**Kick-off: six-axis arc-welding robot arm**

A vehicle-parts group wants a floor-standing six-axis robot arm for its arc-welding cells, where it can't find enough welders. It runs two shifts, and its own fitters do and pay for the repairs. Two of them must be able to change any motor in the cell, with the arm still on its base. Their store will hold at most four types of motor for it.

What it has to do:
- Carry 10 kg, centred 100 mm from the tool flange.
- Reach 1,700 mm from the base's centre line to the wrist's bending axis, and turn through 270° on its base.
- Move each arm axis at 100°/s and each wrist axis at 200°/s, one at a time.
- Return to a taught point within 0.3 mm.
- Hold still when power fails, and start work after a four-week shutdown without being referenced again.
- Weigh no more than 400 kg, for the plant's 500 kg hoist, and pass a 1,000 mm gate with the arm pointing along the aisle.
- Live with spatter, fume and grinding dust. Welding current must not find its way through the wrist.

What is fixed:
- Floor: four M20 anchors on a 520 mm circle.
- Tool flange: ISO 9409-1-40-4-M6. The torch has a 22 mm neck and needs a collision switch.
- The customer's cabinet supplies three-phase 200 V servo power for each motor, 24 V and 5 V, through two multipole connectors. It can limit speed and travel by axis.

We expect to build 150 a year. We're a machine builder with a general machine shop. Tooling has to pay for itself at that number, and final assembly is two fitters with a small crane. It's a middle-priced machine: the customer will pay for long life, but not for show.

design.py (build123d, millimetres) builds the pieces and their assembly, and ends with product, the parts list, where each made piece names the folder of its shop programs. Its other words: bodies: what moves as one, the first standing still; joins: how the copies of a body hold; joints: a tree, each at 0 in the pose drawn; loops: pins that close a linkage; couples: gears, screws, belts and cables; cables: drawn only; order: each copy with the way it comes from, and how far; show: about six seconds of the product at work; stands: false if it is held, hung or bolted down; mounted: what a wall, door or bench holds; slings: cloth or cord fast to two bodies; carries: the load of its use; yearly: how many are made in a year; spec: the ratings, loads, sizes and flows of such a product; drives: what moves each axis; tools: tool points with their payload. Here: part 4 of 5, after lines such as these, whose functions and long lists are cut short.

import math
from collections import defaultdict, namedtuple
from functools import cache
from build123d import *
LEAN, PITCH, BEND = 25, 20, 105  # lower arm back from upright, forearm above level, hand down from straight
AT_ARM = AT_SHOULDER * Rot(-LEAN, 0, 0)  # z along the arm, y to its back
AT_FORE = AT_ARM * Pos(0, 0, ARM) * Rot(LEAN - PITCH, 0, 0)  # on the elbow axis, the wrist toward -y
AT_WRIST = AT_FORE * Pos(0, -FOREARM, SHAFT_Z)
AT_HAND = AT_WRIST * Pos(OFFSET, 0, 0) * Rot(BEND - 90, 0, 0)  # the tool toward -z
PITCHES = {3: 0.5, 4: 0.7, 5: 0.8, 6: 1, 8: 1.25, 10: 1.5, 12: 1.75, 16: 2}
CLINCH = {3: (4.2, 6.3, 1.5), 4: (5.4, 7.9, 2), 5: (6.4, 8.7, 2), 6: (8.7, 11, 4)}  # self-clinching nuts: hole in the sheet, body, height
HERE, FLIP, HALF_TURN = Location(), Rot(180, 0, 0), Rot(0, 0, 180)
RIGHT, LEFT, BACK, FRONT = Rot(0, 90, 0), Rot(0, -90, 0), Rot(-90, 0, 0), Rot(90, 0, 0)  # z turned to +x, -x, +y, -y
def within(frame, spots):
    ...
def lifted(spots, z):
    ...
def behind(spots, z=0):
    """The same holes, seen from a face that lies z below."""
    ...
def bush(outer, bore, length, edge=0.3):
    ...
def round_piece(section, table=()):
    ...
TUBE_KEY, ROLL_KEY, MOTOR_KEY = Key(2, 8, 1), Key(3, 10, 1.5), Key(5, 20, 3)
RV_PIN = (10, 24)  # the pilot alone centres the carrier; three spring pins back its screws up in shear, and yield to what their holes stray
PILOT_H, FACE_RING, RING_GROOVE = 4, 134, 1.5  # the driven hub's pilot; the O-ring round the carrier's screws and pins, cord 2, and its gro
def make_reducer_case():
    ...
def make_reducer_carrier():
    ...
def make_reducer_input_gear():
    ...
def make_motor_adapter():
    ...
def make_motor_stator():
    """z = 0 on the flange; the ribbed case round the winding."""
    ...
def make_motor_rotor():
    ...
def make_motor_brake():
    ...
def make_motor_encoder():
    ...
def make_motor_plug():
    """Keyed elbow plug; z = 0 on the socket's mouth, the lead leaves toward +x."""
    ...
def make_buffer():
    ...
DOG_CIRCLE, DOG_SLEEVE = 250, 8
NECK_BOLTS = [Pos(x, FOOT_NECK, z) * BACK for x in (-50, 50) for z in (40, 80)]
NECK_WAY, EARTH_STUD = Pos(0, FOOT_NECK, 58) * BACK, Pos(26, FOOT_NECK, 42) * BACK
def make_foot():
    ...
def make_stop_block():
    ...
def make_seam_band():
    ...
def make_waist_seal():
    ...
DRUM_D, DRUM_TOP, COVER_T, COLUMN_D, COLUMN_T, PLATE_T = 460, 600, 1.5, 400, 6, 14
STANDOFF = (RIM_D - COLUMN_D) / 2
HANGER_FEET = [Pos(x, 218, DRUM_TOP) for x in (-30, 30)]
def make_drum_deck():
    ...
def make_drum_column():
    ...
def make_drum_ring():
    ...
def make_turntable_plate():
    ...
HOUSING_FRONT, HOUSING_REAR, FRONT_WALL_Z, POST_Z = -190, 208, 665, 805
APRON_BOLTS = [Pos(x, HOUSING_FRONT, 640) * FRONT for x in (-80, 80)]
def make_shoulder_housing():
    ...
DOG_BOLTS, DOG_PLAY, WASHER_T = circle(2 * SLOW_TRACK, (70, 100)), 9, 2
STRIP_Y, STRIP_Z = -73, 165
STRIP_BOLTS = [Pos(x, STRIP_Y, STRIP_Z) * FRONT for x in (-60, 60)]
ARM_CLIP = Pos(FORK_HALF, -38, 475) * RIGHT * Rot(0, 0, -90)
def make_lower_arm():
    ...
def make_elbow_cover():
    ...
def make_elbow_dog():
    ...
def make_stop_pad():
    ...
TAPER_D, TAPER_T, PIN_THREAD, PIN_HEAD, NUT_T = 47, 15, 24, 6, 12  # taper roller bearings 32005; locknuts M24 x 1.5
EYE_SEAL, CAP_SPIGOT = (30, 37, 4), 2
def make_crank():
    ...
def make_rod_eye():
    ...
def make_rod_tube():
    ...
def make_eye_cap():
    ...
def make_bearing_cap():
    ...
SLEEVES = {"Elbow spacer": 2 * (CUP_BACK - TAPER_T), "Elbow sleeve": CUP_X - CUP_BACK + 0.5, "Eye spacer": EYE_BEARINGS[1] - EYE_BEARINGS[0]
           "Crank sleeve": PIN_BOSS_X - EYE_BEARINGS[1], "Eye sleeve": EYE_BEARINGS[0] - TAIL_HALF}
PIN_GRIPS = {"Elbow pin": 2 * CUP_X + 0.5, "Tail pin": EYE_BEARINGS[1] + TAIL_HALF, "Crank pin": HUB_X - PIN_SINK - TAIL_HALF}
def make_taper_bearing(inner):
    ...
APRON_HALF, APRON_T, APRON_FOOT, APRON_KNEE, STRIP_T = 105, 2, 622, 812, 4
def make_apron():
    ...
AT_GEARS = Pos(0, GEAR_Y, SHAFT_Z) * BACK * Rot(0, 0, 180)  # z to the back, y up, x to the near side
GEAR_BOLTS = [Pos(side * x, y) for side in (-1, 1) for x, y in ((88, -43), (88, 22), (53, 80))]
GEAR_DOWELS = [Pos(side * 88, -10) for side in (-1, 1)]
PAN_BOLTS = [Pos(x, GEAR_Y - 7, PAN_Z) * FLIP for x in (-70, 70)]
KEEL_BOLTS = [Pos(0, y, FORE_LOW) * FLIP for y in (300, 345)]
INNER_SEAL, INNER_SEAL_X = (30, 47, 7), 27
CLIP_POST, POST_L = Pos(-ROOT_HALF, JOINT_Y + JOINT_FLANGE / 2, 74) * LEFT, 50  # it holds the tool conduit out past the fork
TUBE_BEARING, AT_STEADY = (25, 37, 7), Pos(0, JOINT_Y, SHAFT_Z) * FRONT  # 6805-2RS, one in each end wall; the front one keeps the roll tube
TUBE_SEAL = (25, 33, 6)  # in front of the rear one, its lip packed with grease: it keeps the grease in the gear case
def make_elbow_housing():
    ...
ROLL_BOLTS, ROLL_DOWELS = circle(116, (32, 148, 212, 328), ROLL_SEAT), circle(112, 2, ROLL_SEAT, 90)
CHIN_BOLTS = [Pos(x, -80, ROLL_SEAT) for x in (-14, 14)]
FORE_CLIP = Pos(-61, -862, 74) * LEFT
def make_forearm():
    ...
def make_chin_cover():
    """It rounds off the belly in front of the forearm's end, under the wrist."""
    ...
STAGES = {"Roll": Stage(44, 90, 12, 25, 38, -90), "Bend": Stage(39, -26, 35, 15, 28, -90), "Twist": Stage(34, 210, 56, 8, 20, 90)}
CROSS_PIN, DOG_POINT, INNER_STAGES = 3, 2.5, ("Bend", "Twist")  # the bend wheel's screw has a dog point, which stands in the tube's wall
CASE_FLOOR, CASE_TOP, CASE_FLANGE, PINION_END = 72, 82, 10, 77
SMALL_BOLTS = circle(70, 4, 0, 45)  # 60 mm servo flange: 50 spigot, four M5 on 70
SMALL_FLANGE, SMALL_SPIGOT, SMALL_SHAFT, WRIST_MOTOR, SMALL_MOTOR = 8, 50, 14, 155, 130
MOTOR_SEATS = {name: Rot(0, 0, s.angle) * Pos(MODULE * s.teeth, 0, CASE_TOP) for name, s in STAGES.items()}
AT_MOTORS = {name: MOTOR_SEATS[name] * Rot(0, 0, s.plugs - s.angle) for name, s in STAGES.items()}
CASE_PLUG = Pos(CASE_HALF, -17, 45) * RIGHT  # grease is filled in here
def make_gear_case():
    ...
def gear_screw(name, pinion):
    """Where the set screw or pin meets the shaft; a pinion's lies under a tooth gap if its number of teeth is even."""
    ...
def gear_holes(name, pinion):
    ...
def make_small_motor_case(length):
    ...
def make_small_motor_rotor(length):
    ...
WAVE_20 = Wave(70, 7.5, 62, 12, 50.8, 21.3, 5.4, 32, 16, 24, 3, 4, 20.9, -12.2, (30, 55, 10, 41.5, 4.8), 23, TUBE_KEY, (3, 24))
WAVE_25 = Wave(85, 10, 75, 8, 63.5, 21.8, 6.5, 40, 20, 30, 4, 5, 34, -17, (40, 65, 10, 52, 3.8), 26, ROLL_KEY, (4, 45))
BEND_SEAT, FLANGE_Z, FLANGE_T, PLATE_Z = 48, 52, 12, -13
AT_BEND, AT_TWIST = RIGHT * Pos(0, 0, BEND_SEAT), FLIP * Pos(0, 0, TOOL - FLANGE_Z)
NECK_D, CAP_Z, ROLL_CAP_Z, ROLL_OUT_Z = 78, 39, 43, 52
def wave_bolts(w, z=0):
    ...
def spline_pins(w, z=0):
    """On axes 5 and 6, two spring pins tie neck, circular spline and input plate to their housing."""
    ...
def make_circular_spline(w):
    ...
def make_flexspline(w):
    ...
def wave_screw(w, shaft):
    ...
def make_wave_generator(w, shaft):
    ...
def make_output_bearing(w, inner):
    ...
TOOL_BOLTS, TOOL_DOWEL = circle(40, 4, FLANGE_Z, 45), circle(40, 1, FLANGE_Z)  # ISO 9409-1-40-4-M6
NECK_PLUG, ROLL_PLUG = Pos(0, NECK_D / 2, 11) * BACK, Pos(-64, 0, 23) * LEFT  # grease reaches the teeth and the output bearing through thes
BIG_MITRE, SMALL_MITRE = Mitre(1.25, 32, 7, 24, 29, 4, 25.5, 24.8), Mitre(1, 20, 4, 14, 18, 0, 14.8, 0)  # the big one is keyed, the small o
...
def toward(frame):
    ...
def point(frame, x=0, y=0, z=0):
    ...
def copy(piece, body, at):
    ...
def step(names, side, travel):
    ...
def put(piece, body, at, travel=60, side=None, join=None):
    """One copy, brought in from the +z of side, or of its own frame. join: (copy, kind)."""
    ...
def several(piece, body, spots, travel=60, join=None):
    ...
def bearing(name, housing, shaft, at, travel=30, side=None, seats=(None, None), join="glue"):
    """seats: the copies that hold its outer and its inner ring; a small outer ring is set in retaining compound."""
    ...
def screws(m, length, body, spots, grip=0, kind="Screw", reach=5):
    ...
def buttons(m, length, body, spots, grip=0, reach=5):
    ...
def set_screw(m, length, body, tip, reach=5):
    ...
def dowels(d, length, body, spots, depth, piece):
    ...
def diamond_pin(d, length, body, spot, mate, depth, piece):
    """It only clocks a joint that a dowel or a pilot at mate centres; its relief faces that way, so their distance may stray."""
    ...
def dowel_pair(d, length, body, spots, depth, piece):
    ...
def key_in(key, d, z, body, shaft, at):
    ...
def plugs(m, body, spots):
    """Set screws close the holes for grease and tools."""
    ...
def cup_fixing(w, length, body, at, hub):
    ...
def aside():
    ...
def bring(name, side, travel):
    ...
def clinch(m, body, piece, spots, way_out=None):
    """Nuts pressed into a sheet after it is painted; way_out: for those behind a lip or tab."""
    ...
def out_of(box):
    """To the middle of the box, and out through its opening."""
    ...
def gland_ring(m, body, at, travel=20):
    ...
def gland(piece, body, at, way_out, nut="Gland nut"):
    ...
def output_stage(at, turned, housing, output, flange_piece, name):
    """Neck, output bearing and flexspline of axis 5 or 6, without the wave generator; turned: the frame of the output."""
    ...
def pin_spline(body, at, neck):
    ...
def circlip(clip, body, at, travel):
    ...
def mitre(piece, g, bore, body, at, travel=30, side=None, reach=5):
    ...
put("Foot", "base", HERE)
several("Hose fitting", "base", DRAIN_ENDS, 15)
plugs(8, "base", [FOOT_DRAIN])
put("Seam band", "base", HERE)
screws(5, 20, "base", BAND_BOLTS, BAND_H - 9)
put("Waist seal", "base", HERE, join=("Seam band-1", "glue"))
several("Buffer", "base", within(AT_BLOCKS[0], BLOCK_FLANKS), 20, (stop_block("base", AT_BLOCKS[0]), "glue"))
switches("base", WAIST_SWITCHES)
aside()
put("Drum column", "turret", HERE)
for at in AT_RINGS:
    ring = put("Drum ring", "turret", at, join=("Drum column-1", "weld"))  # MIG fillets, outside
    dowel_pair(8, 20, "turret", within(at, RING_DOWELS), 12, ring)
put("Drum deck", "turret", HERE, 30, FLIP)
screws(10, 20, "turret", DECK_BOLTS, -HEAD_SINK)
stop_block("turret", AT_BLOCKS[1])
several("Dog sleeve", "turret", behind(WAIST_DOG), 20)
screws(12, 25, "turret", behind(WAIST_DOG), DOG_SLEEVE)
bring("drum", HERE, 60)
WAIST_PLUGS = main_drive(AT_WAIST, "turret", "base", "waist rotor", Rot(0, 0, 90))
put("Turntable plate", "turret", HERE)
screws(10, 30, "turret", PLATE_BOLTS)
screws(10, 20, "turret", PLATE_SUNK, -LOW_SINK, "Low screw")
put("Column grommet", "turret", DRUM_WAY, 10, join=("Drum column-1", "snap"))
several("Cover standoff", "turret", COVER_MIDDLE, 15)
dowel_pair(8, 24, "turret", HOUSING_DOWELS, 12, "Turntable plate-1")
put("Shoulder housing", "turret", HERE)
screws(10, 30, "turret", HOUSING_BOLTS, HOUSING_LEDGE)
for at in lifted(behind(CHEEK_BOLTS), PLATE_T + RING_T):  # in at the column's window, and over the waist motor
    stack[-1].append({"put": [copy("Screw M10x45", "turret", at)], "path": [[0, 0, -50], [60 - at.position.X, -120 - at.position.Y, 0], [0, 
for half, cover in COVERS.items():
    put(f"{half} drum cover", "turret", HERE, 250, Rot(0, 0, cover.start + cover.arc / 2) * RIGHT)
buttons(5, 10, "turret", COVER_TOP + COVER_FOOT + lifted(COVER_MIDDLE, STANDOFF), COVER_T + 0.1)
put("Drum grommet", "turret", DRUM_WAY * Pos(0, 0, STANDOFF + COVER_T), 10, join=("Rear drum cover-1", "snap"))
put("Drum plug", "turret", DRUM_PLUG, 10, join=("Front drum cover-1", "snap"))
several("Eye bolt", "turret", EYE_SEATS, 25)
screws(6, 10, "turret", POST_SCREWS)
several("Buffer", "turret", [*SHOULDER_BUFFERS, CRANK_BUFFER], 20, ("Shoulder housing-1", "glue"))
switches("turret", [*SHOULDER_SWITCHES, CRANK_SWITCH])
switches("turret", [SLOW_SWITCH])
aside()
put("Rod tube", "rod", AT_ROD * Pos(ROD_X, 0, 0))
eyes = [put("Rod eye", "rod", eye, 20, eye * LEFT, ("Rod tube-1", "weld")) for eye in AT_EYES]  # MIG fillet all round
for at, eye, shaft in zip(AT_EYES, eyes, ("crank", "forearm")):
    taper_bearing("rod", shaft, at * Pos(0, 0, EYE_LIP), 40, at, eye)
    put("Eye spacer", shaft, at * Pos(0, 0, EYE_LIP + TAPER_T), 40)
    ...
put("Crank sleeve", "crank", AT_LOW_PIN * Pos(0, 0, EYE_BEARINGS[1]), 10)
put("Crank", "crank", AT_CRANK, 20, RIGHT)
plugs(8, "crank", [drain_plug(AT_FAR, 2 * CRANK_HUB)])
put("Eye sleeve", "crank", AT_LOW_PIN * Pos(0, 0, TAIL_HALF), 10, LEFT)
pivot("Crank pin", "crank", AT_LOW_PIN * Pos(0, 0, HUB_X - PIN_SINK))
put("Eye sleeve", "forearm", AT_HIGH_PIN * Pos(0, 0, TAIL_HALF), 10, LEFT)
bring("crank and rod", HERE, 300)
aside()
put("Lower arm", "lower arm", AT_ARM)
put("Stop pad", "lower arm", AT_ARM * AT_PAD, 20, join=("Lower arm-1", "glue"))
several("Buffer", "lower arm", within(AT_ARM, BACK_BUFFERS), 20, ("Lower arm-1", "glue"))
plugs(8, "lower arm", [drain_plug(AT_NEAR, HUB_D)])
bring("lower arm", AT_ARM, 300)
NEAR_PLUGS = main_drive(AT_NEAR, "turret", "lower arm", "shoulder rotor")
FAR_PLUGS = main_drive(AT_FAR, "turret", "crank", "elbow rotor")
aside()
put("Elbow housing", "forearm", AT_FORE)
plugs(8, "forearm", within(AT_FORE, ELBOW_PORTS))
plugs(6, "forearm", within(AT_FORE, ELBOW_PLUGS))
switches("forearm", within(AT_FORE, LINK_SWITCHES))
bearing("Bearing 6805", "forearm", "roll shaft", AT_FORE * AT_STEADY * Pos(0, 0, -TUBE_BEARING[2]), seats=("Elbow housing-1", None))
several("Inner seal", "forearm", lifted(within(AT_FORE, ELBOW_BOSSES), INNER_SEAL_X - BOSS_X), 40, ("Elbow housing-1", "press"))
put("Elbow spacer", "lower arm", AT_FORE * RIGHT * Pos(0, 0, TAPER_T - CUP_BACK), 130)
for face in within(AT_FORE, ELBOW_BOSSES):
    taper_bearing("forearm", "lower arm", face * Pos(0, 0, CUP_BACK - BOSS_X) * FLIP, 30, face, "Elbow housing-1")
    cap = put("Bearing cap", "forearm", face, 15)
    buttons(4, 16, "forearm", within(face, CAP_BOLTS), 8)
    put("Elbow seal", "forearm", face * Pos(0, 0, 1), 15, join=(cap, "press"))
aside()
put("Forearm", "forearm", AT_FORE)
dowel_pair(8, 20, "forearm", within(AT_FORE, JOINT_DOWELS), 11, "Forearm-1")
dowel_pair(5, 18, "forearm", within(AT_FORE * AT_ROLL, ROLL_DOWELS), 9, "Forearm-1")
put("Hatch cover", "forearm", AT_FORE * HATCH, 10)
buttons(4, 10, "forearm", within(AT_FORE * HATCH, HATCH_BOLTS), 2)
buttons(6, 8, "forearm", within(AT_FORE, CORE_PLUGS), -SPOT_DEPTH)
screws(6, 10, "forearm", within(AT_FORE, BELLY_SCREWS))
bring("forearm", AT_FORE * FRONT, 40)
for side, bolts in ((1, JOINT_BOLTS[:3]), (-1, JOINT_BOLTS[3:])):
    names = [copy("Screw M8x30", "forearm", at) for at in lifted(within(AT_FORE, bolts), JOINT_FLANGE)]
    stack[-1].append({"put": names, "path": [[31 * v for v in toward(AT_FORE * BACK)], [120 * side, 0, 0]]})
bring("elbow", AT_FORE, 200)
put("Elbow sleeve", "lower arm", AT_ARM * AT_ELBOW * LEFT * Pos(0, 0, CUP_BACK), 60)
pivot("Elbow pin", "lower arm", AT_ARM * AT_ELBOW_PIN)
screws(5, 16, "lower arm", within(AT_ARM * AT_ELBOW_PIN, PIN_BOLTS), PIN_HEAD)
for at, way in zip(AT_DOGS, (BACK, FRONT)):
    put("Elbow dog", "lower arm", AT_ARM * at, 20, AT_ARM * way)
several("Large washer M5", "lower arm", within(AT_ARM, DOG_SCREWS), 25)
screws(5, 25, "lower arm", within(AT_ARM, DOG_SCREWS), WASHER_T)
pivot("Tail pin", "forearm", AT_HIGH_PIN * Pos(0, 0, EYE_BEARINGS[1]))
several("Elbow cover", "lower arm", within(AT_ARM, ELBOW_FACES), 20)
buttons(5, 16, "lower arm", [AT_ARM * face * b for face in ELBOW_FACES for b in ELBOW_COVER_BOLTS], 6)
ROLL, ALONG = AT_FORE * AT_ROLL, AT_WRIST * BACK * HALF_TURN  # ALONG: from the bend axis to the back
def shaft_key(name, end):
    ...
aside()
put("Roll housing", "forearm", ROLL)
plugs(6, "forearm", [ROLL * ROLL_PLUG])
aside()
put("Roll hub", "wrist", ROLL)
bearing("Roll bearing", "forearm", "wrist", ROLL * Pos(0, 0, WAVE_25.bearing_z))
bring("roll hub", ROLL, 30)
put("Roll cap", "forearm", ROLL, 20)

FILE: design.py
put("Roll seal", "forearm", ROLL * Pos(0, 0, ROLL_CAP_Z) * FLIP, 10, ROLL, ("Roll cap-1", "press"))
put("Roll flange", "wrist", ROLL, 20)
put("Wrist housing", "wrist", AT_WRIST, 20, ROLL)
put("Roll flexspline", "wrist", ROLL, 50, ALONG)
cup_fixing(WAVE_25, 50, "wrist", ROLL, "Roll hub-1")
put("Roll circular spline", "forearm", ROLL, 20, ALONG)
aside()
put("Roll shaft", "roll shaft", ALONG)
for y in GUIDES:
    put("Bend guide", "roll shaft", ALONG * Pos(0, 0, y), REAR + 60 - y, join=("Roll shaft-1", "glue"))
shaft_key("Roll", 0)
put("Roll wave generator", "roll shaft", ROLL * HALF_TURN, 30)
set_screw(4, 4, "roll shaft", ROLL * HALF_TURN * wave_screw(WAVE_25, SHAFTS["Roll"].d))
bring("roll shaft", ALONG, 30)
aside()
put("Roll plate", "forearm", ROLL)
bearing("Bearing 6805", "forearm", "roll shaft", ROLL * Pos(0, 0, -24), seats=("Roll plate-1", "Roll shaft-1"))
bring("roll plate", ALONG, 1560)
screws(4, 60, "forearm", behind(within(ROLL, wave_bolts(WAVE_25, -18))))
bring("roll unit", ROLL, 1560)
screws(6, 22, "forearm", within(ROLL, ROLL_BOLTS), 12)
put("Chin cover", "forearm", ROLL, 40, AT_FORE * FLIP)
screws(4, 18, "forearm", within(ROLL, CHIN_BOLTS), 10)

# Inner shafts
aside()
put("Bend shaft", "bend shaft", ALONG)
for y in GUIDES:
    put("Twist guide", "bend shaft", ALONG * Pos(0, 0, y), REAR + 60 - y, join=("Bend shaft-1", "glue"))
put("Shaft bush", "bend shaft", ALONG * Pos(0, 0, SHAFTS["Bend"].rear), 15, join=("Bend shaft-1", "press"))
put("Bend shim", "bend shaft", ALONG * Pos(0, 0, BEND_COLLAR_Y) * FLIP, 30)
bearing("Bearing 6802", "wrist", "bend shaft", ALONG * Pos(0, 0, MID_Y), 30, ROLL, ("Wrist housing-1", "Bend shaft-1"))
put("Bend shim", "bend shaft", ALONG * Pos(0, 0, MID_Y) * FLIP, 30)
shaft_key("Bend", 0)
bring("bend shaft", ROLL, 1740)
put("Bend retainer", "wrist", AT_WRIST * AT_RETAINERS["Bend"], 90)
buttons(3, 8, "wrist", within(AT_WRIST * AT_RETAINERS["Bend"], RETAINERS["Bend"].bolts), RETAINER_T, 90)
mitre("Mitre gear 32 bore 15", BIG_MITRE, 15, "bend shaft", ALONG, 90, ROLL, 35)
aside()
put("Twist shaft", "twist shaft", ALONG)
AT_FRONT_BUSH = ALONG * Pos(0, 0, SHAFTS["Bend"].front) * FLIP
put("Twist collar", "twist shaft", AT_FRONT_BUSH * Pos(0, 0, BUSHES["Bend"][3] - BUSHES["Bend"][4] - COLLAR_PLAY - COLLAR_L), 40, join=("Twist shaft-1", "glue"))
put("Shaft bush", "bend shaft", AT_FRONT_BUSH, 30, join=("Bend shaft-1", "press"))
put("Shim ring", "twist shaft", ALONG * Pos(0, 0, SMALL_MITRE.back), 30, ROLL)
mitre("Mitre gear 20", SMALL_MITRE, 8, "twist shaft", ALONG * Rot(0, 0, HALF_TOOTH), 30, ROLL)
bring("twist shaft", ROLL, 1760)

# Bend unit, hand and twist unit
BENDING, TWISTING, ACROSS = AT_WRIST * AT_BEND, AT_HAND * AT_TWIST, AT_WRIST * RIGHT
aside()
output_stage(BENDING, AT_HAND * AT_HAND_FLANGE, "wrist", "hand", "Bend flange", "Bend")
aside()
IN_MESH = Rot(0, 0, 90 + 180 / BIG_MITRE.teeth)
put("Bend input shaft", "bend input", ACROSS * IN_MESH)
key_in(TUBE_KEY, 12, BEND_INPUT_KEYS[1][1], "bend input", "Bend input shaft-1", ACROSS * IN_MESH)
put("Bend wave generator", "bend input", BENDING * IN_MESH, 50)
set_screw(3, 4, "bend input", BENDING * IN_MESH * wave_screw(WAVE_20, 12))
put("Input plate", "wrist", BENDING, 30, BENDING * FLIP)
bearing("Bearing 6801", "wrist", "bend input", BENDING * Pos(0, 0, -19), 20, BENDING * FLIP, ("Input plate-1", "Bend input shaft-1"))
key_in(TUBE_KEY, 12, BIG_MITRE.key_z, "bend input", "Bend input shaft-1", ACROSS * IN_MESH)
mitre("Mitre gear 32 bore 12", BIG_MITRE, 12, "bend input", ACROSS * IN_MESH, 20, BENDING * FLIP)
bring("bend input", BENDING * FLIP, 50)
pin_spline("wrist", BENDING, "Reducer neck-1")
bring("bend unit", BENDING, 40)
screws(3, 60, "wrist", within(BENDING, wave_bolts(WAVE_20, CAP_Z)))
put("Hand housing", "hand", AT_HAND, 20, RIGHT)
HAND_SCREWS = lifted(within(AT_HAND * AT_HAND_FLANGE, TOOL_BOLTS), HAND_WALL - FLANGE_X)
several("Safety washer", "hand", HAND_SCREWS, 70)
screws(6, 14, "hand", HAND_SCREWS, 1)
bearing("Bearing 688", "hand", "cross shaft", AT_HAND * RIGHT * Pos(0, 0, HAND_WALL - HAND_SEAT), 70, seats=("Hand housing-1", "Cross shaft-1"))
aside()
NEARWARD, AT_CROSS_SHAFT, AT_CROSS_GEAR = AT_WRIST * LEFT, ACROSS * Rot(0, 0, BEND), AT_WRIST * LEFT * Rot(0, 0, 90)
put("Cross shaft", "cross shaft", AT_CROSS_SHAFT)
mitre("Mitre gear 20", SMALL_MITRE, 8, "cross gear", AT_CROSS_GEAR, 30)
put("Cross spacer", "cross shaft", NEARWARD * Pos(0, 0, SMALL_MITRE.back), 20)
put("Cross shim", "cross shaft", NEARWARD * Pos(0, 0, CROSS_X - SHIM_T), 20)
put("Cross retainer", "wrist", AT_WRIST * AT_RETAINERS["Cross"], 20, NEARWARD)
bearing("Bearing 688", "wrist", "cross shaft", NEARWARD * Pos(0, 0, CROSS_X), 20, seats=("Side cover-1", None))
put("Cross shim", "cross shaft", NEARWARD * Pos(0, 0, CROSS_CLIP_X - SHIM_T), 20)
circlip(CROSS_CLIP, "cross shaft", NEARWARD * Pos(0, 0, CROSS_CLIP_X), 10)
put("Side cover", "wrist", AT_WRIST * AT_SIDE, 20)
for at in lifted(within(AT_WRIST * AT_RETAINERS["Cross"], RETAINERS["Cross"].bolts), RETAINER_T):  # from the side, behind the gear's teeth
    stack[-1].append({"put": [copy("Button screw M3x6", "wrist", at)], "path": [[7 * v for v in toward(at)], [20 * v for v in toward(at * RIGHT)]]})
bring("cross shaft", LEFT, 170)
put("Cross shim", "cross shaft", AT_HAND * RIGHT * Pos(0, 0, HAND_WALL - SHIM_T), 70)
key_in(TUBE_KEY, 8, CROSS_KEYS[0][1], "cross shaft", "Cross shaft-1", AT_CROSS_SHAFT)
mitre("Sliding mitre gear", SLIDING_MITRE, 8, "cross shaft", AT_HAND * LEFT * Rot(0, 0, 90), 70, RIGHT, 40)
put("Nose cover", "wrist", AT_WRIST * AT_NOSE, 10)
buttons(4, 10, "wrist", within(AT_WRIST, within(AT_SIDE, SIDE_BOLTS) + within(AT_NOSE, NOSE_BOLTS)), 5)
aside()
output_stage(TWISTING, TWISTING, "hand", "flange", "Tool flange", "Twist")
aside()
DOWN = AT_HAND * FLIP
put("Twist input shaft", "twist input", DOWN)
key_in(TUBE_KEY, 12, TWIST_INPUT_KEYS[0][1], "twist input", "Twist input shaft-1", DOWN)
put("Twist wave generator", "twist input", TWISTING, 20)
set_screw(3, 4, "twist input", TWISTING * wave_screw(WAVE_20, 12))
put("Input plate", "hand", TWISTING, 80, AT_HAND)
bearing("Bearing 6801", "hand", "twist input", TWISTING * Pos(0, 0, -19), 80, AT_HAND, ("Input plate-2", "Twist input shaft-1"))
bearing("Bearing 608", "hand", "twist input", DOWN * Pos(0, 0, 32), 40, AT_HAND, ("Hand housing-1", "Twist input shaft-1"))
mitre("Mitre gear 20", SMALL_MITRE, 8, "twist input", DOWN * Rot(0, 0, HALF_TOOTH), 20, AT_HAND)
bring("twist input", AT_HAND, 20)
pin_spline("hand", TWISTING, "Reducer neck-2")
bring("twist unit", DOWN, 80)
screws(3, 60, "hand", within(TWISTING, wave_bolts(WAVE_20, CAP_Z)))
put("Hand cover", "hand", AT_HAND * AT_HAND_LID, 10)
buttons(4, 10, "hand", within(AT_HAND * AT_HAND_LID, HAND_BOLTS), 5)
plugs(6, "hand", [AT_HAND * HAND_PLUG])
plugs(6, "wrist", [AT_WRIST * WRIST_PLUG])

# Spur gears and wrist motors
GEARS = AT_FORE * AT_GEARS
put("Tube seal", "forearm", GEARS * Pos(0, 0, -TUBE_BEARING[2] - 1 - TUBE_SEAL[2]), 90, GEARS, ("Elbow housing-1", "press"))
bearing("Bearing 6805", "forearm", "roll shaft", GEARS * Pos(0, 0, -TUBE_BEARING[2]), 90, seats=("Elbow housing-1", None))
put("Tube bush", "roll shaft", ALONG * Pos(0, 0, SHAFTS["Roll"].rear), 70, join=("Roll shaft-1", "press"))
AT_WHEELS = {name: GEARS * Pos(0, 0, s.z) for name, s in STAGES.items()}
AT_HUBS = {name: AT_WHEELS[name] * gear_holes(name, False)[0][3][0] for name in STAGES}
shaft_key("Roll", 1)
put("Roll wheel", "roll shaft", AT_WHEELS["Roll"], 80)
set_screw(5, 6, "roll shaft", AT_WHEELS["Roll"] * gear_screw("Roll", False))
shaft_key("Bend", 1)
put("Bend wheel", "bend wheel", AT_WHEELS["Bend"], 80)
put("Dog point screw", "bend wheel", AT_HUBS["Bend"], 30)
put("Twist wheel", "twist wheel", AT_WHEELS["Twist"], 80)
put(f"Spring pin {CROSS_PIN}x{STAGES['Twist'].hub}", "twist wheel", AT_HUBS["Twist"], 30, join=("Twist wheel-1", "press"))
dowel_pair(6, 16, "forearm", within(GEARS, GEAR_DOWELS), 8, "Elbow housing-1")
put("Gear case", "forearm", GEARS, 80)
screws(6, 22, "forearm", within(GEARS, GEAR_BOLTS), CASE_FLANGE)
for name, s in STAGES.items():
    seat, motor, rotor = GEARS * AT_MOTORS[name], "Small motor" if name == "Twist" else "Wrist motor", f"{name.lower()} rotor"
    keyed = GEARS * MOTOR_SEATS[name] * Rot(0, 0, 180 + 180 / s.teeth + s.angle)
    aside()
    step([copy(f"{motor} case", "forearm", seat), copy(f"{motor} rotor", rotor, keyed)], seat, 40)
    at = keyed * Pos(0, 0, s.z - CASE_TOP)
    put(f"{name} pinion", rotor, at, 40, GEARS * FLIP)
    set_screw(5, 6, rotor, at * gear_screw(name, True))
    bring(f"{name} motor", GEARS, 80)
    screws(5, 16, "forearm", within(seat, SMALL_BOLTS), SMALL_FLANGE)
plugs(8, "forearm", [GEARS * CASE_PLUG])
aside()
HOOD_SCREWS = within(AT_FORE, HOOD_BOLTS[-1] + HOOD_BOLTS[1] + HOOD_REAR_BOLTS)
clinch(5, "forearm", put("Hood pan", "forearm", AT_FORE), behind(HOOD_SCREWS, 2 * SHEET_T), lambda nut: [[150 * v for v in toward(AT_FORE)]])
bring("hood pan", AT_FORE * FLIP, 200)
buttons(5, 10, "forearm", within(AT_FORE, PAN_BOLTS + KEEL_BOLTS), SHEET_T)
aside()
put("Hood nose", "forearm", AT_FORE)
for piece in ("Near hood cheek", "Far hood cheek"):
    put(piece, "forearm", AT_FORE, 20, AT_FORE * FLIP, ("Hood nose-1", "weld"))  # TIG, ground flush
clinch(5, "forearm", "Hood nose-1", behind(within(AT_FORE, ROOF_BOLTS), 2 * SHEET_T))
HOOD_ELBOWS = [AT_FORE * g * Rot(0, 0, -90) for g in HOOD_GLANDS]
for piece, nut, at in zip(("Elbow gland", "Arm elbow"), ("Gland nut", "Large gland nut"), HOOD_ELBOWS):
    gland(piece, "forearm", at, lambda nut: [[200 * v for v in toward(AT_FORE * FLIP)]], nut)
bring("hood nose", AT_FORE, 240)
buttons(5, 8, "forearm", HOOD_SCREWS[:4])
aside()
put("Hood roof", "forearm", AT_FORE)

for piece in ("Near hood side", "Far hood side"):
    put(piece, "forearm", AT_FORE, 20, AT_FORE * FLIP, ("Hood roof-1", "weld"))  # TIG, ground flush
joins.append(["Near hood side-1", "Far hood side-1", "weld"])
bring("hood", AT_FORE * BACK, 310)
buttons(5, 8, "forearm", HOOD_SCREWS[4:] + within(AT_FORE, ROOF_BOLTS))

# Apron, boxes and clips
put("Apron", "turret", HERE, 30, FRONT)
put("Lower apron strip", "turret", Pos(0, HOUSING_FRONT - APRON_T, APRON_BOLTS[0].position.Z) * FRONT, 20)
buttons(6, 14, "turret", APRON_BOLTS, APRON_T + STRIP_T)
put("Upper apron strip", "lower arm", AT_ARM * Pos(0, STRIP_Y - APRON_T, STRIP_Z) * FRONT, 20)
screws(6, 16, "lower arm", within(AT_ARM, STRIP_BOLTS), APRON_T + STRIP_T)
aside()
put("Connector box", "base", HERE)
put("Connector top", "base", HERE, 20, join=("Connector box-1", "weld"))  # TIG, all round and ground flush
put("Connector bottom", "base", HERE, 20, FLIP, ("Connector box-1", "weld"))
joins.append(["Connector bottom-1", "Connector top-1", "weld"])
clinch(4, "base", "Connector top-1", behind(lid_bolts(BASE_BOX), SHEET_T), out_of(BASE_BOX))
bring("connector box", BACK, 30)
screws(6, 10, "base", NECK_BOLTS, SHEET_T, reach=140)
put("Earth stud", "base", EARTH_STUD * Pos(0, 0, SHEET_T), 150)
gland("Power gland", "base", BASE_GLANDS[0], out_of(BASE_BOX), "Large gland nut")
gland("Gland", "base", BASE_GLANDS[1], out_of(BASE_BOX))
put("Connector gasket", "base", HERE, 20, BACK, ("Connector top-1", "glue"))
aside()
AT_SOCKETS = [BASE_BOX.at * s * Pos(0, 0, BASE_BOX.deep + GASKET_FIT + SHEET_T) for s in SOCKETS]
clinch(4, "base", put("Connector lid", "base", HERE), behind([s * b for s in AT_SOCKETS for b in SOCKET_BOLTS], SHEET_T))
bring("connector lid", BACK, 30)
buttons(4, 10, "base", lid_bolts(BASE_BOX), GASKET_FIT + SHEET_T)
for piece, at in zip(("Power socket", "Signal socket"), AT_SOCKETS):
    put(piece, "base", at, 30)
    screws(4, 10, "base", within(at, SOCKET_BOLTS), 4)
aside()
put("Junction box", "turret", HERE)
put("Junction frame", "turret", HERE, 160, BACK, ("Junction box-1", "weld"))  # TIG, all round and ground flush
clinch(4, "turret", "Junction frame-1", behind(lid_bolts(TURN_BOX), SHEET_T), out_of(TURN_BOX))
clinch(3, "turret", "Junction box-1", behind([s * b for s in (*STRIPS, EARTH_BAR) for b in TERMINAL_BOLTS], SHEET_T))
clinch(6, "turret", "Junction box-1", behind([BOX_STUD], SHEET_T))
aside()
clinch(6, "turret", put("Box hanger", "turret", HERE), lifted(HANGER_BOLTS, HANGER_T), lambda nut: [[0, -30, 0]])
bring("box hanger", FRONT, 20)
screws(6, 12, "turret", behind(HANGER_BOLTS, SHEET_T), reach=150)
gland_ring(LARGE_GLAND, "turret", TURN_WAY * Pos(0, 0, SHEET_T), 160)
put("Drum gland", "turret", TURN_WAY * Pos(0, 0, SHEET_T), 160)
put("Large gland nut", "turret", TURN_WAY * FLIP, 15)
for at in LEAD_WAYS:
    gland("Motor lead gland", "turret", at, out_of(TURN_BOX), "Lead gland nut")
for piece, nut, at in zip(("Gland", "Power gland", "Arm gland"), ("Gland nut", "Large gland nut", "Large gland nut"), TURN_GLANDS):
    gland(piece, "turret", at, out_of(TURN_BOX), nut)
several("Board standoff", "turret", lifted(within(AT_BOARD, BOARD_BOLTS), SHEET_T - BOARD_Z), 150)
buttons(3, 6, "turret", behind(within(AT_BOARD, BOARD_BOLTS), BOARD_Z))
put("Brake board", "turret", AT_BOARD, 150)
buttons(3, 6, "turret", within(AT_BOARD, BOARD_BOLTS), BOARD_T, 150)
several("Terminal strip", "turret", STRIPS, 150)
screws(3, 20, "turret", [s * b for s in STRIPS for b in TERMINAL_BOLTS], STRIP_BODY[2], reach=150)
put("Earth bar", "turret", EARTH_BAR, 150)
screws(3, 16, "turret", within(EARTH_BAR, TERMINAL_BOLTS), BAR_BODY[2], reach=150)
put("Earth stud", "turret", BOX_STUD, 150)
put("Junction gasket", "turret", HERE, 20, BACK, ("Junction frame-1", "glue"))
put("Junction lid", "turret", HERE, 20, BACK)
buttons(4, 10, "turret", lid_bolts(TURN_BOX), GASKET_FIT + SHEET_T)
bring("junction box", BACK, 60)
screws(6, 16, "turret", HANGER_FEET, HANGER_T)
put("Clip post", "forearm", AT_FORE * CLIP_POST, 20)
CLIPS = [AT_FORE * CLIP_POST * Pos(0, 0, POST_L) * Rot(0, 0, 162), AT_ARM * ARM_CLIP, AT_FORE * FORE_CLIP]
for piece, body, at in zip(("Conduit clip", "Arm clip", "Conduit clip"), ("forearm", "lower arm", "forearm"), CLIPS):
    put(piece, body, at, 20)
    buttons(5, 8, body, [at], 1.5)
WRIST_ELBOW = AT_WRIST * TOOL_INLET * Rot(0, 0, 120)
put("Wrist elbow", "wrist", WRIST_ELBOW, 20)
put("Lead gland", "wrist", AT_WRIST * TOOL_OUTLET, 20)
LEAD_CLIP = TWISTING * NECK_PLUG  # its screw closes the neck's grease hole
put("Lead clip", "hand", LEAD_CLIP, 20)
buttons(6, 8, "hand", [LEAD_CLIP], 1.5)

# Torch holder
AT_TOOL = TWISTING * Pos(0, 0, FLANGE_Z + DISC_T)
aside()
put("Torch bracket", "flange", AT_TOOL)
put("Insulating disc", "flange", AT_TOOL, 20, AT_HAND, ("Torch bracket-1", "press"))
diamond_pin(4, 12, "flange", *behind(within(AT_TOOL, SENSOR_DOWEL)), AT_TOOL * Pos(0, SENSOR_Y), 6, "Torch bracket-1")
put("Collision sensor", "flange", AT_TOOL, 50, AT_HAND)
screws(4, 14, "flange", within(AT_TOOL, SENSOR_BOLTS), BRACKET_T)
dowel_pair(4, 12, "flange", within(AT_TOOL, NOSE_DOWELS), 6, "Collision sensor-1")
aside()
put("Torch arm", "flange", AT_TOOL)
dowel_pair(3, 10, "flange", within(AT_TOOL * AT_CLAMP, CLAMP_DOWELS), 0, "Torch arm-1")
dowels(3, 10, "flange", [AT_TOOL * TORCH_INDEX], 0, "Torch arm-1")
put("Torch clamp", "flange", AT_TOOL * Pos(0, TORCH_Y, NOSE_Z + TORCH_ARM_T), 10)
buttons(3, 12, "flange", behind(within(AT_TOOL, CLAMP_BOLTS)))
set_screw(6, 8, "flange", AT_TOOL * Pos(0, TORCH_Y, NOSE_Z + TORCH_ARM_T) * CLAMP_SCREW)
bring("torch arm", AT_TOOL, 20)
buttons(5, 14, "flange", within(AT_TOOL, NOSE_SCREWS), TORCH_ARM_T)
put("Insulating dowel", "flange", TWISTING * TOOL_DOWEL[0] * Pos(0, 0, -6), 20, join=("Torch bracket-1", "glue"))
bring("torch holder", AT_TOOL, 20)
HOLDER_SCREWS = lifted(within(TWISTING, TOOL_BOLTS), DISC_T + BRACKET_T)
several("Insulating bush", "flange", HOLDER_SCREWS, 15)
several("Washer M6", "flange", lifted(HOLDER_SCREWS, BUSH_RIM_T), 10)
buttons(6, 20, "flange", HOLDER_SCREWS, BUSH_RIM_T + TOOL_WASHER_T)


def copies(piece, shape):
    return [at * shape for at in places[piece]]


if __name__ == "__main__":
    assembly = Compound(children=[
        *copies("Foot", make_foot()),  # Foot
        *copies("Hose fitting", make_gland(8, 6)),  # Hose fitting
        *copies("Screw M8x30", make_screw(8, 30)),  # Screw M8x30
        *copies("Seam band", make_seam_band()),  # Seam band
        *copies("Screw M5x20", make_screw(5, 20)),  # Screw M5x20
        *copies("Waist seal", make_waist_seal()),  # Waist seal
        *copies("Stop block", make_stop_block()),  # Stop block
        *copies("Buffer", make_buffer()),  # Buffer
        *copies("Overtravel switch", make_switch()),  # Overtravel switch
        *copies("Button screw M3x12", make_button_screw(3, 12)),  # Button screw M3x12
        *copies("Drum deck", make_drum_deck()),  # Drum deck
        *copies("Drum column", make_drum_column()),  # Drum column
        *copies("Drum ring", make_drum_ring()),  # Drum ring
        *copies("Dog sleeve", round_piece(bush(20, 13, DOG_SLEEVE))),  # Dog sleeve
        *copies("Screw M12x25", make_screw(12, 25)),  # Screw M12x25
        *copies("Reducer case", make_reducer_case()),  # Reducer case
        *copies("Reducer carrier", make_reducer_carrier()),  # Reducer carrier
        *copies("Reducer O-ring", make_o_ring(184.8, 2)),  # Reducer O-ring
        *copies("Carrier O-ring", make_o_ring(FACE_RING, 2)),  # Carrier O-ring
        *copies("Screw M10x70", make_screw(10, 70)),  # Screw M10x70
        *copies("Motor adapter", make_motor_adapter()),  # Motor adapter
        *copies("Screw M8x50", make_screw(8, 50)),  # Screw M8x50
        *copies("Set screw M6x8", make_set_screw(6, 8)),  # Set screw M6x8
        *copies("Motor stator", make_motor_stator()),  # Motor stator
        *copies("Motor rotor", make_motor_rotor()),  # Motor rotor
        *copies("Motor brake", make_motor_brake()),  # Motor brake
        *copies("Motor encoder", make_motor_encoder()),  # Motor encoder
        *copies("Reducer input gear", make_reducer_input_gear()),  # Reducer input gear
        *copies("Set screw M5x6", make_set_screw(5, 6)),  # Set screw M5x6
        *copies("Motor plug", make_motor_plug()),  # Motor plug
        *copies("Turntable plate", make_turntable_plate()),  # Turntable plate
        *copies("Screw M10x30", make_screw(10, 30)),  # Screw M10x30
        *copies("Screw M10x20", make_screw(10, 20)),  # Screw M10x20
        *copies("Low screw M10x20", make_screw(10, 20, low=True)),  # Low screw M10x20
        *copies("Column grommet", make_grommet(25, 20, COLUMN_T)),  # Column grommet
        *copies("Cover standoff", make_standoff(5, 8, STANDOFF, 6)),  # Cover standoff
        *copies("Front drum cover", make_front_drum_cover()),  # Front drum cover
        *copies("Rear drum cover", make_rear_drum_cover()),  # Rear drum cover
        *copies("Button screw M5x10", make_button_screw(5, 10)),  # Button screw M5x10
        *copies("Drum grommet", make_grommet(25, 20, COVER_T)),  # Drum grommet
        *copies("Drum plug", make_drum_plug()),  # Drum plug
        *copies("Dowel 8x24", make_dowel(8, 24)),  # Dowel 8x24
        *copies("Diamond pin 8x24", make_diamond_pin(8, 24)),  # Diamond pin 8x24
        *copies("Shoulder housing", make_shoulder_housing()),  # Shoulder housing
        *copies("Screw M10x45", make_screw(10, 45)),  # Screw M10x45
        *copies("Eye bolt", make_eye_bolt()),  # Eye bolt
        *copies("Rod tube", make_rod_tube()),  # Rod tube
        *copies("Rod eye", make_rod_eye()),  # Rod eye
        *copies("Taper bearing outer ring", make_taper_bearing(False)),  # Taper bearing outer ring
        *copies("Taper bearing inner ring", make_taper_bearing(True)),  # Taper bearing inner ring
        *copies("Eye spacer", make_eye_spacer()),  # Eye spacer
        *copies("Eye cap", make_eye_cap()),  # Eye cap
        *copies("Eye seal", make_lip_seal(*EYE_SEAL)),  # Eye seal
        *copies("Button screw M4x10", make_button_screw(4, 10)),  # Button screw M4x10
        *copies("Crank sleeve", make_crank_sleeve()),  # Crank sleeve
        *copies("Crank", make_crank()),  # Crank
        *copies("Eye sleeve", make_eye_sleeve()),  # Eye sleeve
        *copies("Crank pin", make_crank_pin()),  # Crank pin
        *copies("Locknut", make_nut(PIN_THREAD, 36, NUT_T)),  # Locknut
        *copies("Lower arm", make_lower_arm()),  # Lower arm
        *copies("Stop pad", make_stop_pad()),  # Stop pad
        *copies("Spring pin 10x24", make_spring_pin(*RV_PIN)),  # Spring pin 10x24
        *copies("Elbow housing", make_elbow_housing()),  # Elbow housing
        *copies("Set screw M8x8", make_set_screw(8, 8)),  # Set screw M8x8
        *copies("Bearing 6805 outer ring", make_ball_bearing("6805", False)),  # Bearing 6805 outer ring
        *copies("Bearing 6805 inner ring", make_ball_bearing("6805", True)),  # Bearing 6805 inner ring
        *copies("Inner seal", make_lip_seal(*INNER_SEAL)),  # Inner seal
        *copies("Elbow spacer", make_elbow_spacer()),  # Elbow spacer
        *copies("Bearing cap", make_bearing_cap()),  # Bearing cap
        *copies("Button screw M4x16", make_button_screw(4, 16)),  # Button screw M4x16
        *copies("Elbow seal", make_lip_seal(30, 40, 7)),  # Elbow seal
        *copies("Forearm", make_forearm()),  # Forearm
        *copies("Dowel 8x20", make_dowel(8, 20)),  # Dowel 8x20
        *copies("Diamond pin 8x20", make_diamond_pin(8, 20)),  # Diamond pin 8x20
        *copies("Dowel 5x18", make_dowel(5, 18)),  # Dowel 5x18
        *copies("Diamond pin 5x18", make_diamond_pin(5, 18)),  # Diamond pin 5x18
        *copies("Hatch cover", make_hatch_cover()),  # Hatch cover
        *copies("Button screw M6x8", make_button_screw(6, 8)),  # Button screw M6x8
        *copies("Elbow sleeve", make_elbow_sleeve()),  # Elbow sleeve
        *copies("Elbow pin", make_elbow_pin()),  # Elbow pin
        *copies("Screw M5x16", make_screw(5, 16)),  # Screw M5x16
        *copies("Tail pin", make_tail_pin()),  # Tail pin
        *copies("Elbow dog", make_elbow_dog()),  # Elbow dog
        *copies("Large washer M5", make_ring(5.3, 15, WASHER_T)),  # Large washer M5
        *copies("Screw M5x25", make_screw(5, 25)),  # Screw M5x25
        *copies("Elbow cover", make_elbow_cover()),  # Elbow cover
        *copies("Button screw M5x16", make_button_screw(5, 16)),  # Button screw M5x16
        *copies("Roll housing", make_roll_housing()),  # Roll housing
        *copies("Roll hub", make_roll_hub()),  # Roll hub
        *copies("Roll bearing outer ring", make_output_bearing(WAVE_25, False)),  # Roll bearing outer ring
        *copies("Roll bearing inner ring", make_output_bearing(WAVE_25, True)),  # Roll bearing inner ring
        *copies("Roll cap", make_roll_cap()),  # Roll cap
        *copies("Roll seal", make_lip_seal(45, 52, 4)),  # Roll seal
        *copies("Roll flange", make_roll_flange()),  # Roll flange
        *copies("Wrist housing", make_wrist_housing()),  # Wrist housing
        *copies("Roll flexspline", make_flexspline(WAVE_25)),  # Roll flexspline
        *copies("Spring pin 4x45", make_spring_pin(*WAVE_25.pin)),  # Spring pin 4x45
        *copies("Screw M5x50", make_screw(5, 50)),  # Screw M5x50
        *copies("Roll circular spline", make_circular_spline(WAVE_25)),  # Roll circular spline
        *copies("Roll shaft", make_roll_shaft()),  # Roll shaft
        *copies("Bend guide", make_bend_guide()),  # Bend guide
        *copies("Key 3x3x10", make_key(ROLL_KEY)),  # Key 3x3x10
        *copies("Roll wave generator", make_wave_generator(WAVE_25, 25)),  # Roll wave generator
        *copies("Set screw M4x4", make_set_screw(4, 4)),  # Set screw M4x4
        *copies("Roll plate", make_roll_plate()),  # Roll plate
        *copies("Screw M4x60", make_screw(4, 60)),  # Screw M4x60
        *copies("Screw M6x22", make_screw(6, 22)),  # Screw M6x22
        *copies("Chin cover", make_chin_cover()),  # Chin cover
        *copies("Screw M4x18", make_screw(4, 18)),  # Screw M4x18
        *copies("Bend shaft", make_bend_shaft()),  # Bend shaft
        *copies("Twist guide", make_twist_guide()),  # Twist guide
        *copies("Shaft bush", make_flanged_bush(*BUSHES["Bend"])),  # Shaft bush
        *copies("Bearing 6802 outer ring", make_ball_bearing("6802", False)),  # Bearing 6802 outer ring
        *copies("Bearing 6802 inner ring", make_ball_bearing("6802", True)),  # Bearing 6802 inner ring
        *copies("Bend shim", make_ring(15, 18, RETAINER_T)),  # Bend shim
        *copies("Bend retainer", make_bend_retainer()),  # Bend retainer
        *copies("Button screw M3x8", make_button_screw(3, 8)),  # Button screw M3x8
        *copies("Key 2x2x8", make_key(TUBE_KEY)),  # Key 2x2x8
        *copies("Mitre gear 32 bore 15", make_mitre(BIG_MITRE, 15)),  # Mitre gear 32 bore 15
        *copies("Twist shaft", make_twist_shaft()),  # Twist shaft
        *copies("Twist collar", make_ring(8, 10, COLLAR_L)),  # Twist collar

        *copies("Shim ring", make_ring(8, 14, SHIM_T)),  # Shim ring
        *copies("Mitre gear 20", make_mitre(SMALL_MITRE, 8)),  # Mitre gear 20
        *copies("Spring pin 3x14", make_spring_pin(3, 14)),  # Spring pin 3x14
        *copies("Reducer neck", make_reducer_neck()),  # Reducer neck
        *copies("Output hub", make_output_hub()),  # Output hub
        *copies("Bearing 6701 outer ring", make_ball_bearing("6701", False)),  # Bearing 6701 outer ring
        *copies("Bearing 6701 inner ring", make_ball_bearing("6701", True)),  # Bearing 6701 inner ring
        *copies("Output bearing outer ring", make_output_bearing(WAVE_20, False)),  # Output bearing outer ring
        *copies("Output bearing inner ring", make_output_bearing(WAVE_20, True)),  # Output bearing inner ring
        *copies("Neck cap", make_neck_cap()),  # Neck cap
        *copies("Neck seal", make_lip_seal(35, 42, 4)),  # Neck seal
        *copies("Bend flange", make_bend_flange()),  # Bend flange
        *copies("Bend flexspline", make_flexspline(WAVE_20)),  # Bend flexspline
        *copies("Spring pin 3x24", make_spring_pin(*WAVE_20.pin)),  # Spring pin 3x24
        *copies("Screw M4x25", make_screw(4, 25)),  # Screw M4x25
        *copies("Bend circular spline", make_circular_spline(WAVE_20)),  # Bend circular spline
        *copies("Bend input shaft", make_bend_input_shaft()),  # Bend input shaft
        *copies("Bend wave generator", make_wave_generator(WAVE_20, 12)),  # Bend wave generator
        *copies("Set screw M3x4", make_set_screw(3, 4)),  # Set screw M3x4
        *copies("Input plate", make_input_plate()),  # Input plate
        *copies("Bearing 6801 outer ring", make_ball_bearing("6801", False)),  # Bearing 6801 outer ring
        *copies("Bearing 6801 inner ring", make_ball_bearing("6801", True)),  # Bearing 6801 inner ring
        *copies("Mitre gear 32 bore 12", make_mitre(BIG_MITRE, 12)),  # Mitre gear 32 bore 12
        *copies("Screw M3x60", make_screw(3, 60)),  # Screw M3x60
        *copies("Diamond pin 6x12", make_diamond_pin(6, 12)),  # Diamond pin 6x12
        *copies("Hand housing", make_hand_housing()),  # Hand housing
        *copies("Safety washer", round_piece(bush(10, 6.4, 1, 0.1))),  # Safety washer
        *copies("Screw M6x14", make_screw(6, 14)),  # Screw M6x14
        *copies("Bearing 688 outer ring", make_ball_bearing("688", False)),  # Bearing 688 outer ring
        *copies("Bearing 688 inner ring", make_ball_bearing("688", True)),  # Bearing 688 inner ring
        *copies("Cross shaft", make_cross_shaft()),  # Cross shaft
        *copies("Cross spacer", make_ring(8, 10, CROSS_SPACER)),  # Cross spacer
        *copies("Cross shim", make_ring(8, 10, SHIM_T)),  # Cross shim
        *copies("Cross retainer", make_cross_retainer()),  # Cross retainer
        *copies("Circlip 8", make_circlip(CROSS_CLIP)),  # Circlip 8
        *copies("Sliding mitre gear", make_mitre(SLIDING_MITRE, 8)),  # Sliding mitre gear
        *copies("Set screw M3x3", make_set_screw(3, 3)),  # Set screw M3x3
        *copies("Side cover", make_side_cover()),  # Side cover
        *copies("Nose cover", make_nose_cover()),  # Nose cover
        *copies("Tool flange", make_tool_flange()),  # Tool flange
        *copies("Twist flexspline", make_flexspline(WAVE_20)),  # Twist flexspline
        *copies("Twist circular spline", make_circular_spline(WAVE_20)),  # Twist circular spline
        *copies("Twist input shaft", make_twist_input_shaft()),  # Twist input shaft
        *copies("Twist wave generator", make_wave_generator(WAVE_20, 12)),  # Twist wave generator
        *copies("Bearing 608 outer ring", make_ball_bearing("608", False)),  # Bearing 608 outer ring
        *copies("Bearing 608 inner ring", make_ball_bearing("608", True)),  # Bearing 608 inner ring
        *copies("Hand cover", make_hand_cover()),  # Hand cover
        *copies("Tube seal", make_lip_seal(*TUBE_SEAL)),  # Tube seal
        *copies("Tube bush", make_flanged_bush(*BUSHES["Roll"])),  # Tube bush
        *copies("Roll wheel", make_roll_wheel()),  # Roll wheel
        *copies("Bend wheel", make_bend_wheel()),  # Bend wheel
        *copies("Dog point screw", make_dog_screw()),  # Dog point screw
        *copies("Twist wheel", make_twist_wheel()),  # Twist wheel
        *copies("Spring pin 3x20", make_spring_pin(3, 20)),  # Spring pin 3x20
        *copies("Dowel 6x16", make_dowel(6, 16)),  # Dowel 6x16
        *copies("Diamond pin 6x16", make_diamond_pin(6, 16)),  # Diamond pin 6x16
        *copies("Gear case", make_gear_case()),  # Gear case
        *copies("Wrist motor case", make_small_motor_case(WRIST_MOTOR)),  # Wrist motor case
        *copies("Wrist motor rotor", make_small_motor_rotor(WRIST_MOTOR)),  # Wrist motor rotor
        *copies("Roll pinion", make_roll_pinion()),  # Roll pinion
        *copies("Bend pinion", make_bend_pinion()),  # Bend pinion
        *copies("Small motor case", make_small_motor_case(SMALL_MOTOR)),  # Small motor case
        *copies("Small motor rotor", make_small_motor_rotor(SMALL_MOTOR)),  # Small motor rotor
        *copies("Twist pinion", make_twist_pinion()),  # Twist pinion
        *copies("Hood pan", make_hood_pan()),  # Hood pan
        *copies("Clinch nut M5", make_clinch_nut(5)),  # Clinch nut M5
        *copies("Hood nose", make_hood_nose()),  # Hood nose
        *copies("Near hood cheek", make_near_hood_cheek()),  # Near hood cheek
        *copies("Far hood cheek", make_far_hood_cheek()),  # Far hood cheek
        *copies("Hood roof", make_hood_roof()),  # Hood roof
        *copies("Near hood side", make_near_hood_side()),  # Near hood side
        *copies("Far hood side", make_far_hood_side()),  # Far hood side
        *copies("Elbow gland", make_gland(GLAND, CONDUIT, True)),  # Elbow gland
        *copies("Gland nut", make_nut(GLAND, 32, 5)),  # Gland nut
        *copies("Arm elbow", make_gland(LARGE_GLAND, ARM_CONDUIT, True)),  # Arm elbow
        *copies("Large gland nut", make_nut(LARGE_GLAND, 41, 5)),  # Large gland nut
        *copies("Button screw M5x8", make_button_screw(5, 8)),  # Button screw M5x8
        *copies("Apron", make_apron()),  # Apron
        *copies("Lower apron strip", make_lower_apron_strip()),  # Lower apron strip
        *copies("Button screw M6x14", make_button_screw(6, 14)),  # Button screw M6x14
        *copies("Upper apron strip", make_upper_apron_strip()),  # Upper apron strip
        *copies("Screw M6x16", make_screw(6, 16)),  # Screw M6x16
        *copies("Connector box", make_connector_box()),  # Connector box
        *copies("Connector top", make_connector_top()),  # Connector top
        *copies("Connector bottom", make_connector_bottom()),  # Connector bottom
        *copies("Connector gasket", make_connector_gasket()),  # Connector gasket
        *copies("Clinch nut M4", make_clinch_nut(4)),  # Clinch nut M4
        *copies("Screw M6x10", make_screw(6, 10)),  # Screw M6x10
        *copies("Earth stud", make_earth_stud()),  # Earth stud
        *copies("Gland", make_gland(GLAND, CONDUIT)),  # Gland
        *copies("Power gland", make_gland(LARGE_GLAND, POWER_CONDUIT)),  # Power gland
        *copies("Connector lid", make_connector_lid()),  # Connector lid
        *copies("Power socket", make_socket()),  # Power socket
        *copies("Screw M4x10", make_screw(4, 10)),  # Screw M4x10
        *copies("Signal socket", make_socket()),  # Signal socket
        *copies("Junction box", make_junction_box()),  # Junction box
        *copies("Junction frame", make_junction_frame()),  # Junction frame
        *copies("Clinch nut M3", make_clinch_nut(3)),  # Clinch nut M3
        *copies("Clinch nut M6", make_clinch_nut(6)),  # Clinch nut M6
        *copies("Box hanger", make_box_hanger()),  # Box hanger
        *copies("Screw M6x12", make_screw(6, 12)),  # Screw M6x12
        *copies("Drum gland", make_drum_gland()),  # Drum gland
        *copies("Motor lead gland", make_gland(LEAD_GLAND, 10)),  # Motor lead gland
        *copies("Lead gland nut", make_nut(LEAD_GLAND, 22, 5)),  # Lead gland nut
        *copies("Arm gland", make_gland(LARGE_GLAND, ARM_CONDUIT)),  # Arm gland
        *copies("Gland O-ring M16", make_o_ring(LEAD_GLAND + 1, GLAND_CORD)),  # Gland O-ring M16
        *copies("Gland O-ring M25", make_o_ring(GLAND + 1, GLAND_CORD)),  # Gland O-ring M25
        *copies("Gland O-ring M32", make_o_ring(LARGE_GLAND + 1, GLAND_CORD)),  # Gland O-ring M32
        *copies("Board standoff", make_standoff(3, 5.5, 10, 0)),  # Board standoff
        *copies("Button screw M3x6", make_button_screw(3, 6)),  # Button screw M3x6
        *copies("Brake board", make_brake_board()),  # Brake board
        *copies("Terminal strip", make_terminal_strip()),  # Terminal strip
        *copies("Screw M3x20", make_screw(3, 20)),  # Screw M3x20
        *copies("Earth bar", make_earth_bar()),  # Earth bar
        *copies("Screw M3x16", make_screw(3, 16)),  # Screw M3x16
        *copies("Junction gasket", make_junction_gasket()),  # Junction gasket
        *copies("Junction lid", make_junction_lid()),  # Junction lid
        *copies("Clip post", make_standoff(5, 8, POST_L, 6)),  # Clip post
        *copies("Conduit clip", make_clip(CONDUIT)),  # Conduit clip
        *copies("Arm clip", make_clip(ARM_CONDUIT)),  # Arm clip
        *copies("Wrist elbow", make_gland(12, CONDUIT, True)),  # Wrist elbow
        *copies("Lead gland", make_gland(8, SENSOR_LEAD)),  # Lead gland
        *copies("Lead clip", make_clip(SENSOR_LEAD, LEAD_REACH, 6)),  # Lead clip
        *copies("Torch bracket", make_torch_bracket()),  # Torch bracket
        *copies("Insulating disc", make_insulating_disc()),  # Insulating disc
        *copies("Dowel 4x12", make_dowel(4, 12)),  # Dowel 4x12
        *copies("Diamond pin 4x12", make_diamond_pin(4, 12)),  # Diamond pin 4x12
        *copies("Collision sensor", make_collision_sensor()),  # Collision sensor
        *copies("Screw M4x14", make_screw(4, 14)),  # Screw M4x14
        *copies("Torch arm", make_torch_arm()),  # Torch arm
        *copies("Dowel 3x10", make_dowel(3, 10)),  # Dowel 3x10
        *copies("Diamond pin 3x10", make_diamond_pin(3, 10)),  # Diamond pin 3x10
        *copies("Torch clamp", make_torch_clamp()),  # Torch clamp
        *copies("Button screw M5x14", make_button_screw(5, 14)),  # Button screw M5x14
        *copies("Insulating dowel", make_dowel(5.97, 16)),  # Insulating dowel
        *copies("Insulating bush", make_flanged_bush(6.2, BUSH_D, BUSH_RIM, BUSH_RIM_T, BUSH_L + BUSH_RIM_T)),  # Insulating bush
        *copies("Washer M6", make_ring(6.4, 12, TOOL_WASHER_T)),  # Washer M6
        *copies("Button screw M6x20", make_button_screw(6, 20)),  # Button screw M6x20
    ])

CREAM, BLUE, STEEL, ALLOY, BLACK = "#e9ebdc paint", "#1450c8 paint", "bright steel", "aluminium", "black paint"
IRON, CAST_AL, BAR_AL, S235, DC01, C45, CRMO, CASE_STEEL = "cast iron", "aluminium A356", "aluminium 6061-T6", "mild steel S235", "steel DC01", "steel C45", "alloy steel 42CrMo4", "case-hardening steel 16MnCr5"
MADE = {
    (IRON, BLUE): ["Foot"], (IRON, CREAM): ["Shoulder housing", "Motor adapter"], ("ductile iron", CREAM): ["Crank"],
    (CAST_AL, CREAM): ["Lower arm", "Elbow housing", "Forearm", "Gear case", "Wrist housing", "Hand housing"],
    (BAR_AL, CREAM): ["Seam band", "Elbow cover", "Bearing cap", "Roll housing", "Reducer neck", "Neck cap", "Nose cover", "Side cover", "Hand cover"],
    (BAR_AL, ALLOY): ["Roll plate", "Input plate", "Torch arm", "Torch clamp"], (BAR_AL, "black anodised"): ["Torch bracket"],
    (S235, CREAM): ["Drum deck", "Drum column", "Drum ring", "Rod tube", "Rod eye", "Eye cap", "Box hanger", "Upper apron strip", "Lower apron strip"], (S235, "blackened steel"): ["Turntable plate", "Stop block", "Elbow dog"],
    (DC01, CREAM): ["Front drum cover", "Rear drum cover", "Near hood side", "Far hood side", "Hood roof", "Hood nose", "Near hood cheek", "Far hood cheek", "Hood pan", "Hatch cover", "Junction box", "Junction frame", "Junction lid"],
    (DC01, BLUE): ["Connector box", "Connector top", "Connector bottom", "Connector lid"], ("foam", "black rubber"): ["Connector gasket", "Junction gasket"],
    (C45, CREAM): ["Roll cap", "Roll flange"], (DC01, "blackened steel"): ["Bend retainer", "Cross retainer"],
    (C45, STEEL): [*SLEEVES, "Roll hub", "Output hub", "Bend flange", "Tool flange", "Roll shaft", "Bend shaft", "Twist shaft", "Cross shaft", "Bend input shaft", "Twist input shaft"],
    (CRMO, "blackened steel"): list(PIN_GRIPS), (CASE_STEEL, STEEL): [f"{name} {kind}" for name in STAGES for kind in ("wheel", "pinion")],
    ("phenolic laminate", "brown plastic"): ["Bend guide", "Twist guide", "Insulating disc"], ("PA12", CREAM): ["Chin cover"], ("rubber CR", "#8b8fa3 rubber"): ["Apron"], ("rubber NBR", "#7a4e1c rubber"): ["Stop pad", "Buffer"], ("FR4", "green"): ["Brake board"]}


def thread(male, d, spot, length, pitch=None):
    return {"male": male, "d": d, "pitch": pitch or PITCHES[d], "from": point(spot), "to": point(spot, z=-length)}


def bought(name, material, finish, parts, **threads):
    """parts: the grams of each piece of the unit; threads: by the last word of a piece's name."""
    return {piece: {"bought": name, "material": material, "finish": finish, "grams": grams, **({"threads": threads[piece.split()[-1]]} if piece.split()[-1] in threads else {})} for piece, grams in parts.items()}


def rings(piece, name, outer, inner):
    return bought(name, "bearing steel", "ground steel", {f"{piece} outer ring": outer, f"{piece} inner ring": inner})


def strain_wave(axis, size, ratio, torque, w, shaft, grams):
    parts = dict(zip((f"{axis} circular spline", f"{axis} flexspline", f"{axis} wave generator"), grams))
    wall = (w.hub_d - shaft) / 2
    return bought(f"strain wave reducer, cup component set {size}, {ratio} to 1, {torque} N m, hub bored {shaft} with a keyway of {w.key.w}, cup drilled for M{w.out_screw} and pins, spline for {w.bolts} screws" + (" and pins" if spline_pins(w) else ""),
                  "alloy steel", STEEL, parts, generator=[thread(False, w.screw, wave_screw(w, shaft) * Pos(0, 0, wall), wall)])


def mitre_gear(piece, g, bore, grams):
    wall = (g.hub - bore) / 2
    name = f"mitre gear, module {g.module}, {g.teeth} teeth, hardened and lapped, bore {bore}" + (f" with a keyway of {TUBE_KEY.w}" if g.screw else "")
    screw = {"threads": [thread(False, g.screw, mitre_screw(g, bore) * Pos(0, 0, wall), wall)]} if g.screw else {}
    return {piece: {"bought": name, "material": "alloy steel", "finish": "blackened steel", "grams": grams, **screw}}


pieces = {name: {"folder": name.lower().replace(" ", "_"), "material": material, "finish": finish} for (material, finish), names in MADE.items() for name in names}
STANDARDS = {"Screw": "ISO4762", "Button screw": "ISO7380", "Set screw": "ISO4026", "Dowel": "ISO2338", "Washer": "ISO7089"}
pieces |= {name: {"bought": f"{STANDARDS[kind]} {size}"} for name in places for kind, _, size in [name.rpartition(" ")] if kind in STANDARDS}
pieces |= {f"Bearing {size} {ring} ring": {"bought": f"BEARING {size}"} for size in BALL_BEARINGS for ring in ("outer", "inner") if size not in ("6701", "6805")}
pieces |= {f"Clinch nut M{m}": {"bought": f"CLINCH M{m}"} for m in CLINCH}
for d, length in ((CROSS_PIN, SMALL_MITRE.hub), (CROSS_PIN, STAGES["Twist"].hub), WAVE_20.pin, WAVE_25.pin, RV_PIN):
    pieces |= bought(f"slotted spring pin ISO 8752 {d} x {length}, heavy duty, {0.702 * d * d:.1f} kN", "spring steel", "oiled spring steel", {f"Spring pin {d}x{length}": round(0.0037 * d * d * length, 2)})

for name in [name for name in places if name.startswith("Diamond pin")]:
    d, length = map(int, name.split()[-1].split("x"))
    pieces |= bought(f"diamond locating pin {d} x {length}, straight, hardened, ground: shank {SHANK_PLAY} and head {HEAD_PLAY} under size", C45, STEEL, {name: round(0.0046 * d * d * length, 2)})
for w, length, _ in (TUBE_KEY, ROLL_KEY):
    pieces |= bought(f"parallel key DIN6885 A {w} x {w} x {length}, steel C45", C45, STEEL, {f"Key {w}x{w}x{length}": round(0.0074 * w * w * length, 2)})
for name in PIN_GRIPS:
    pieces[name]["threads"] = [thread(True, PIN_THREAD, Pos(0, 0, -PIN_GRIPS[name]), NUT_T + 2, 1.5)]
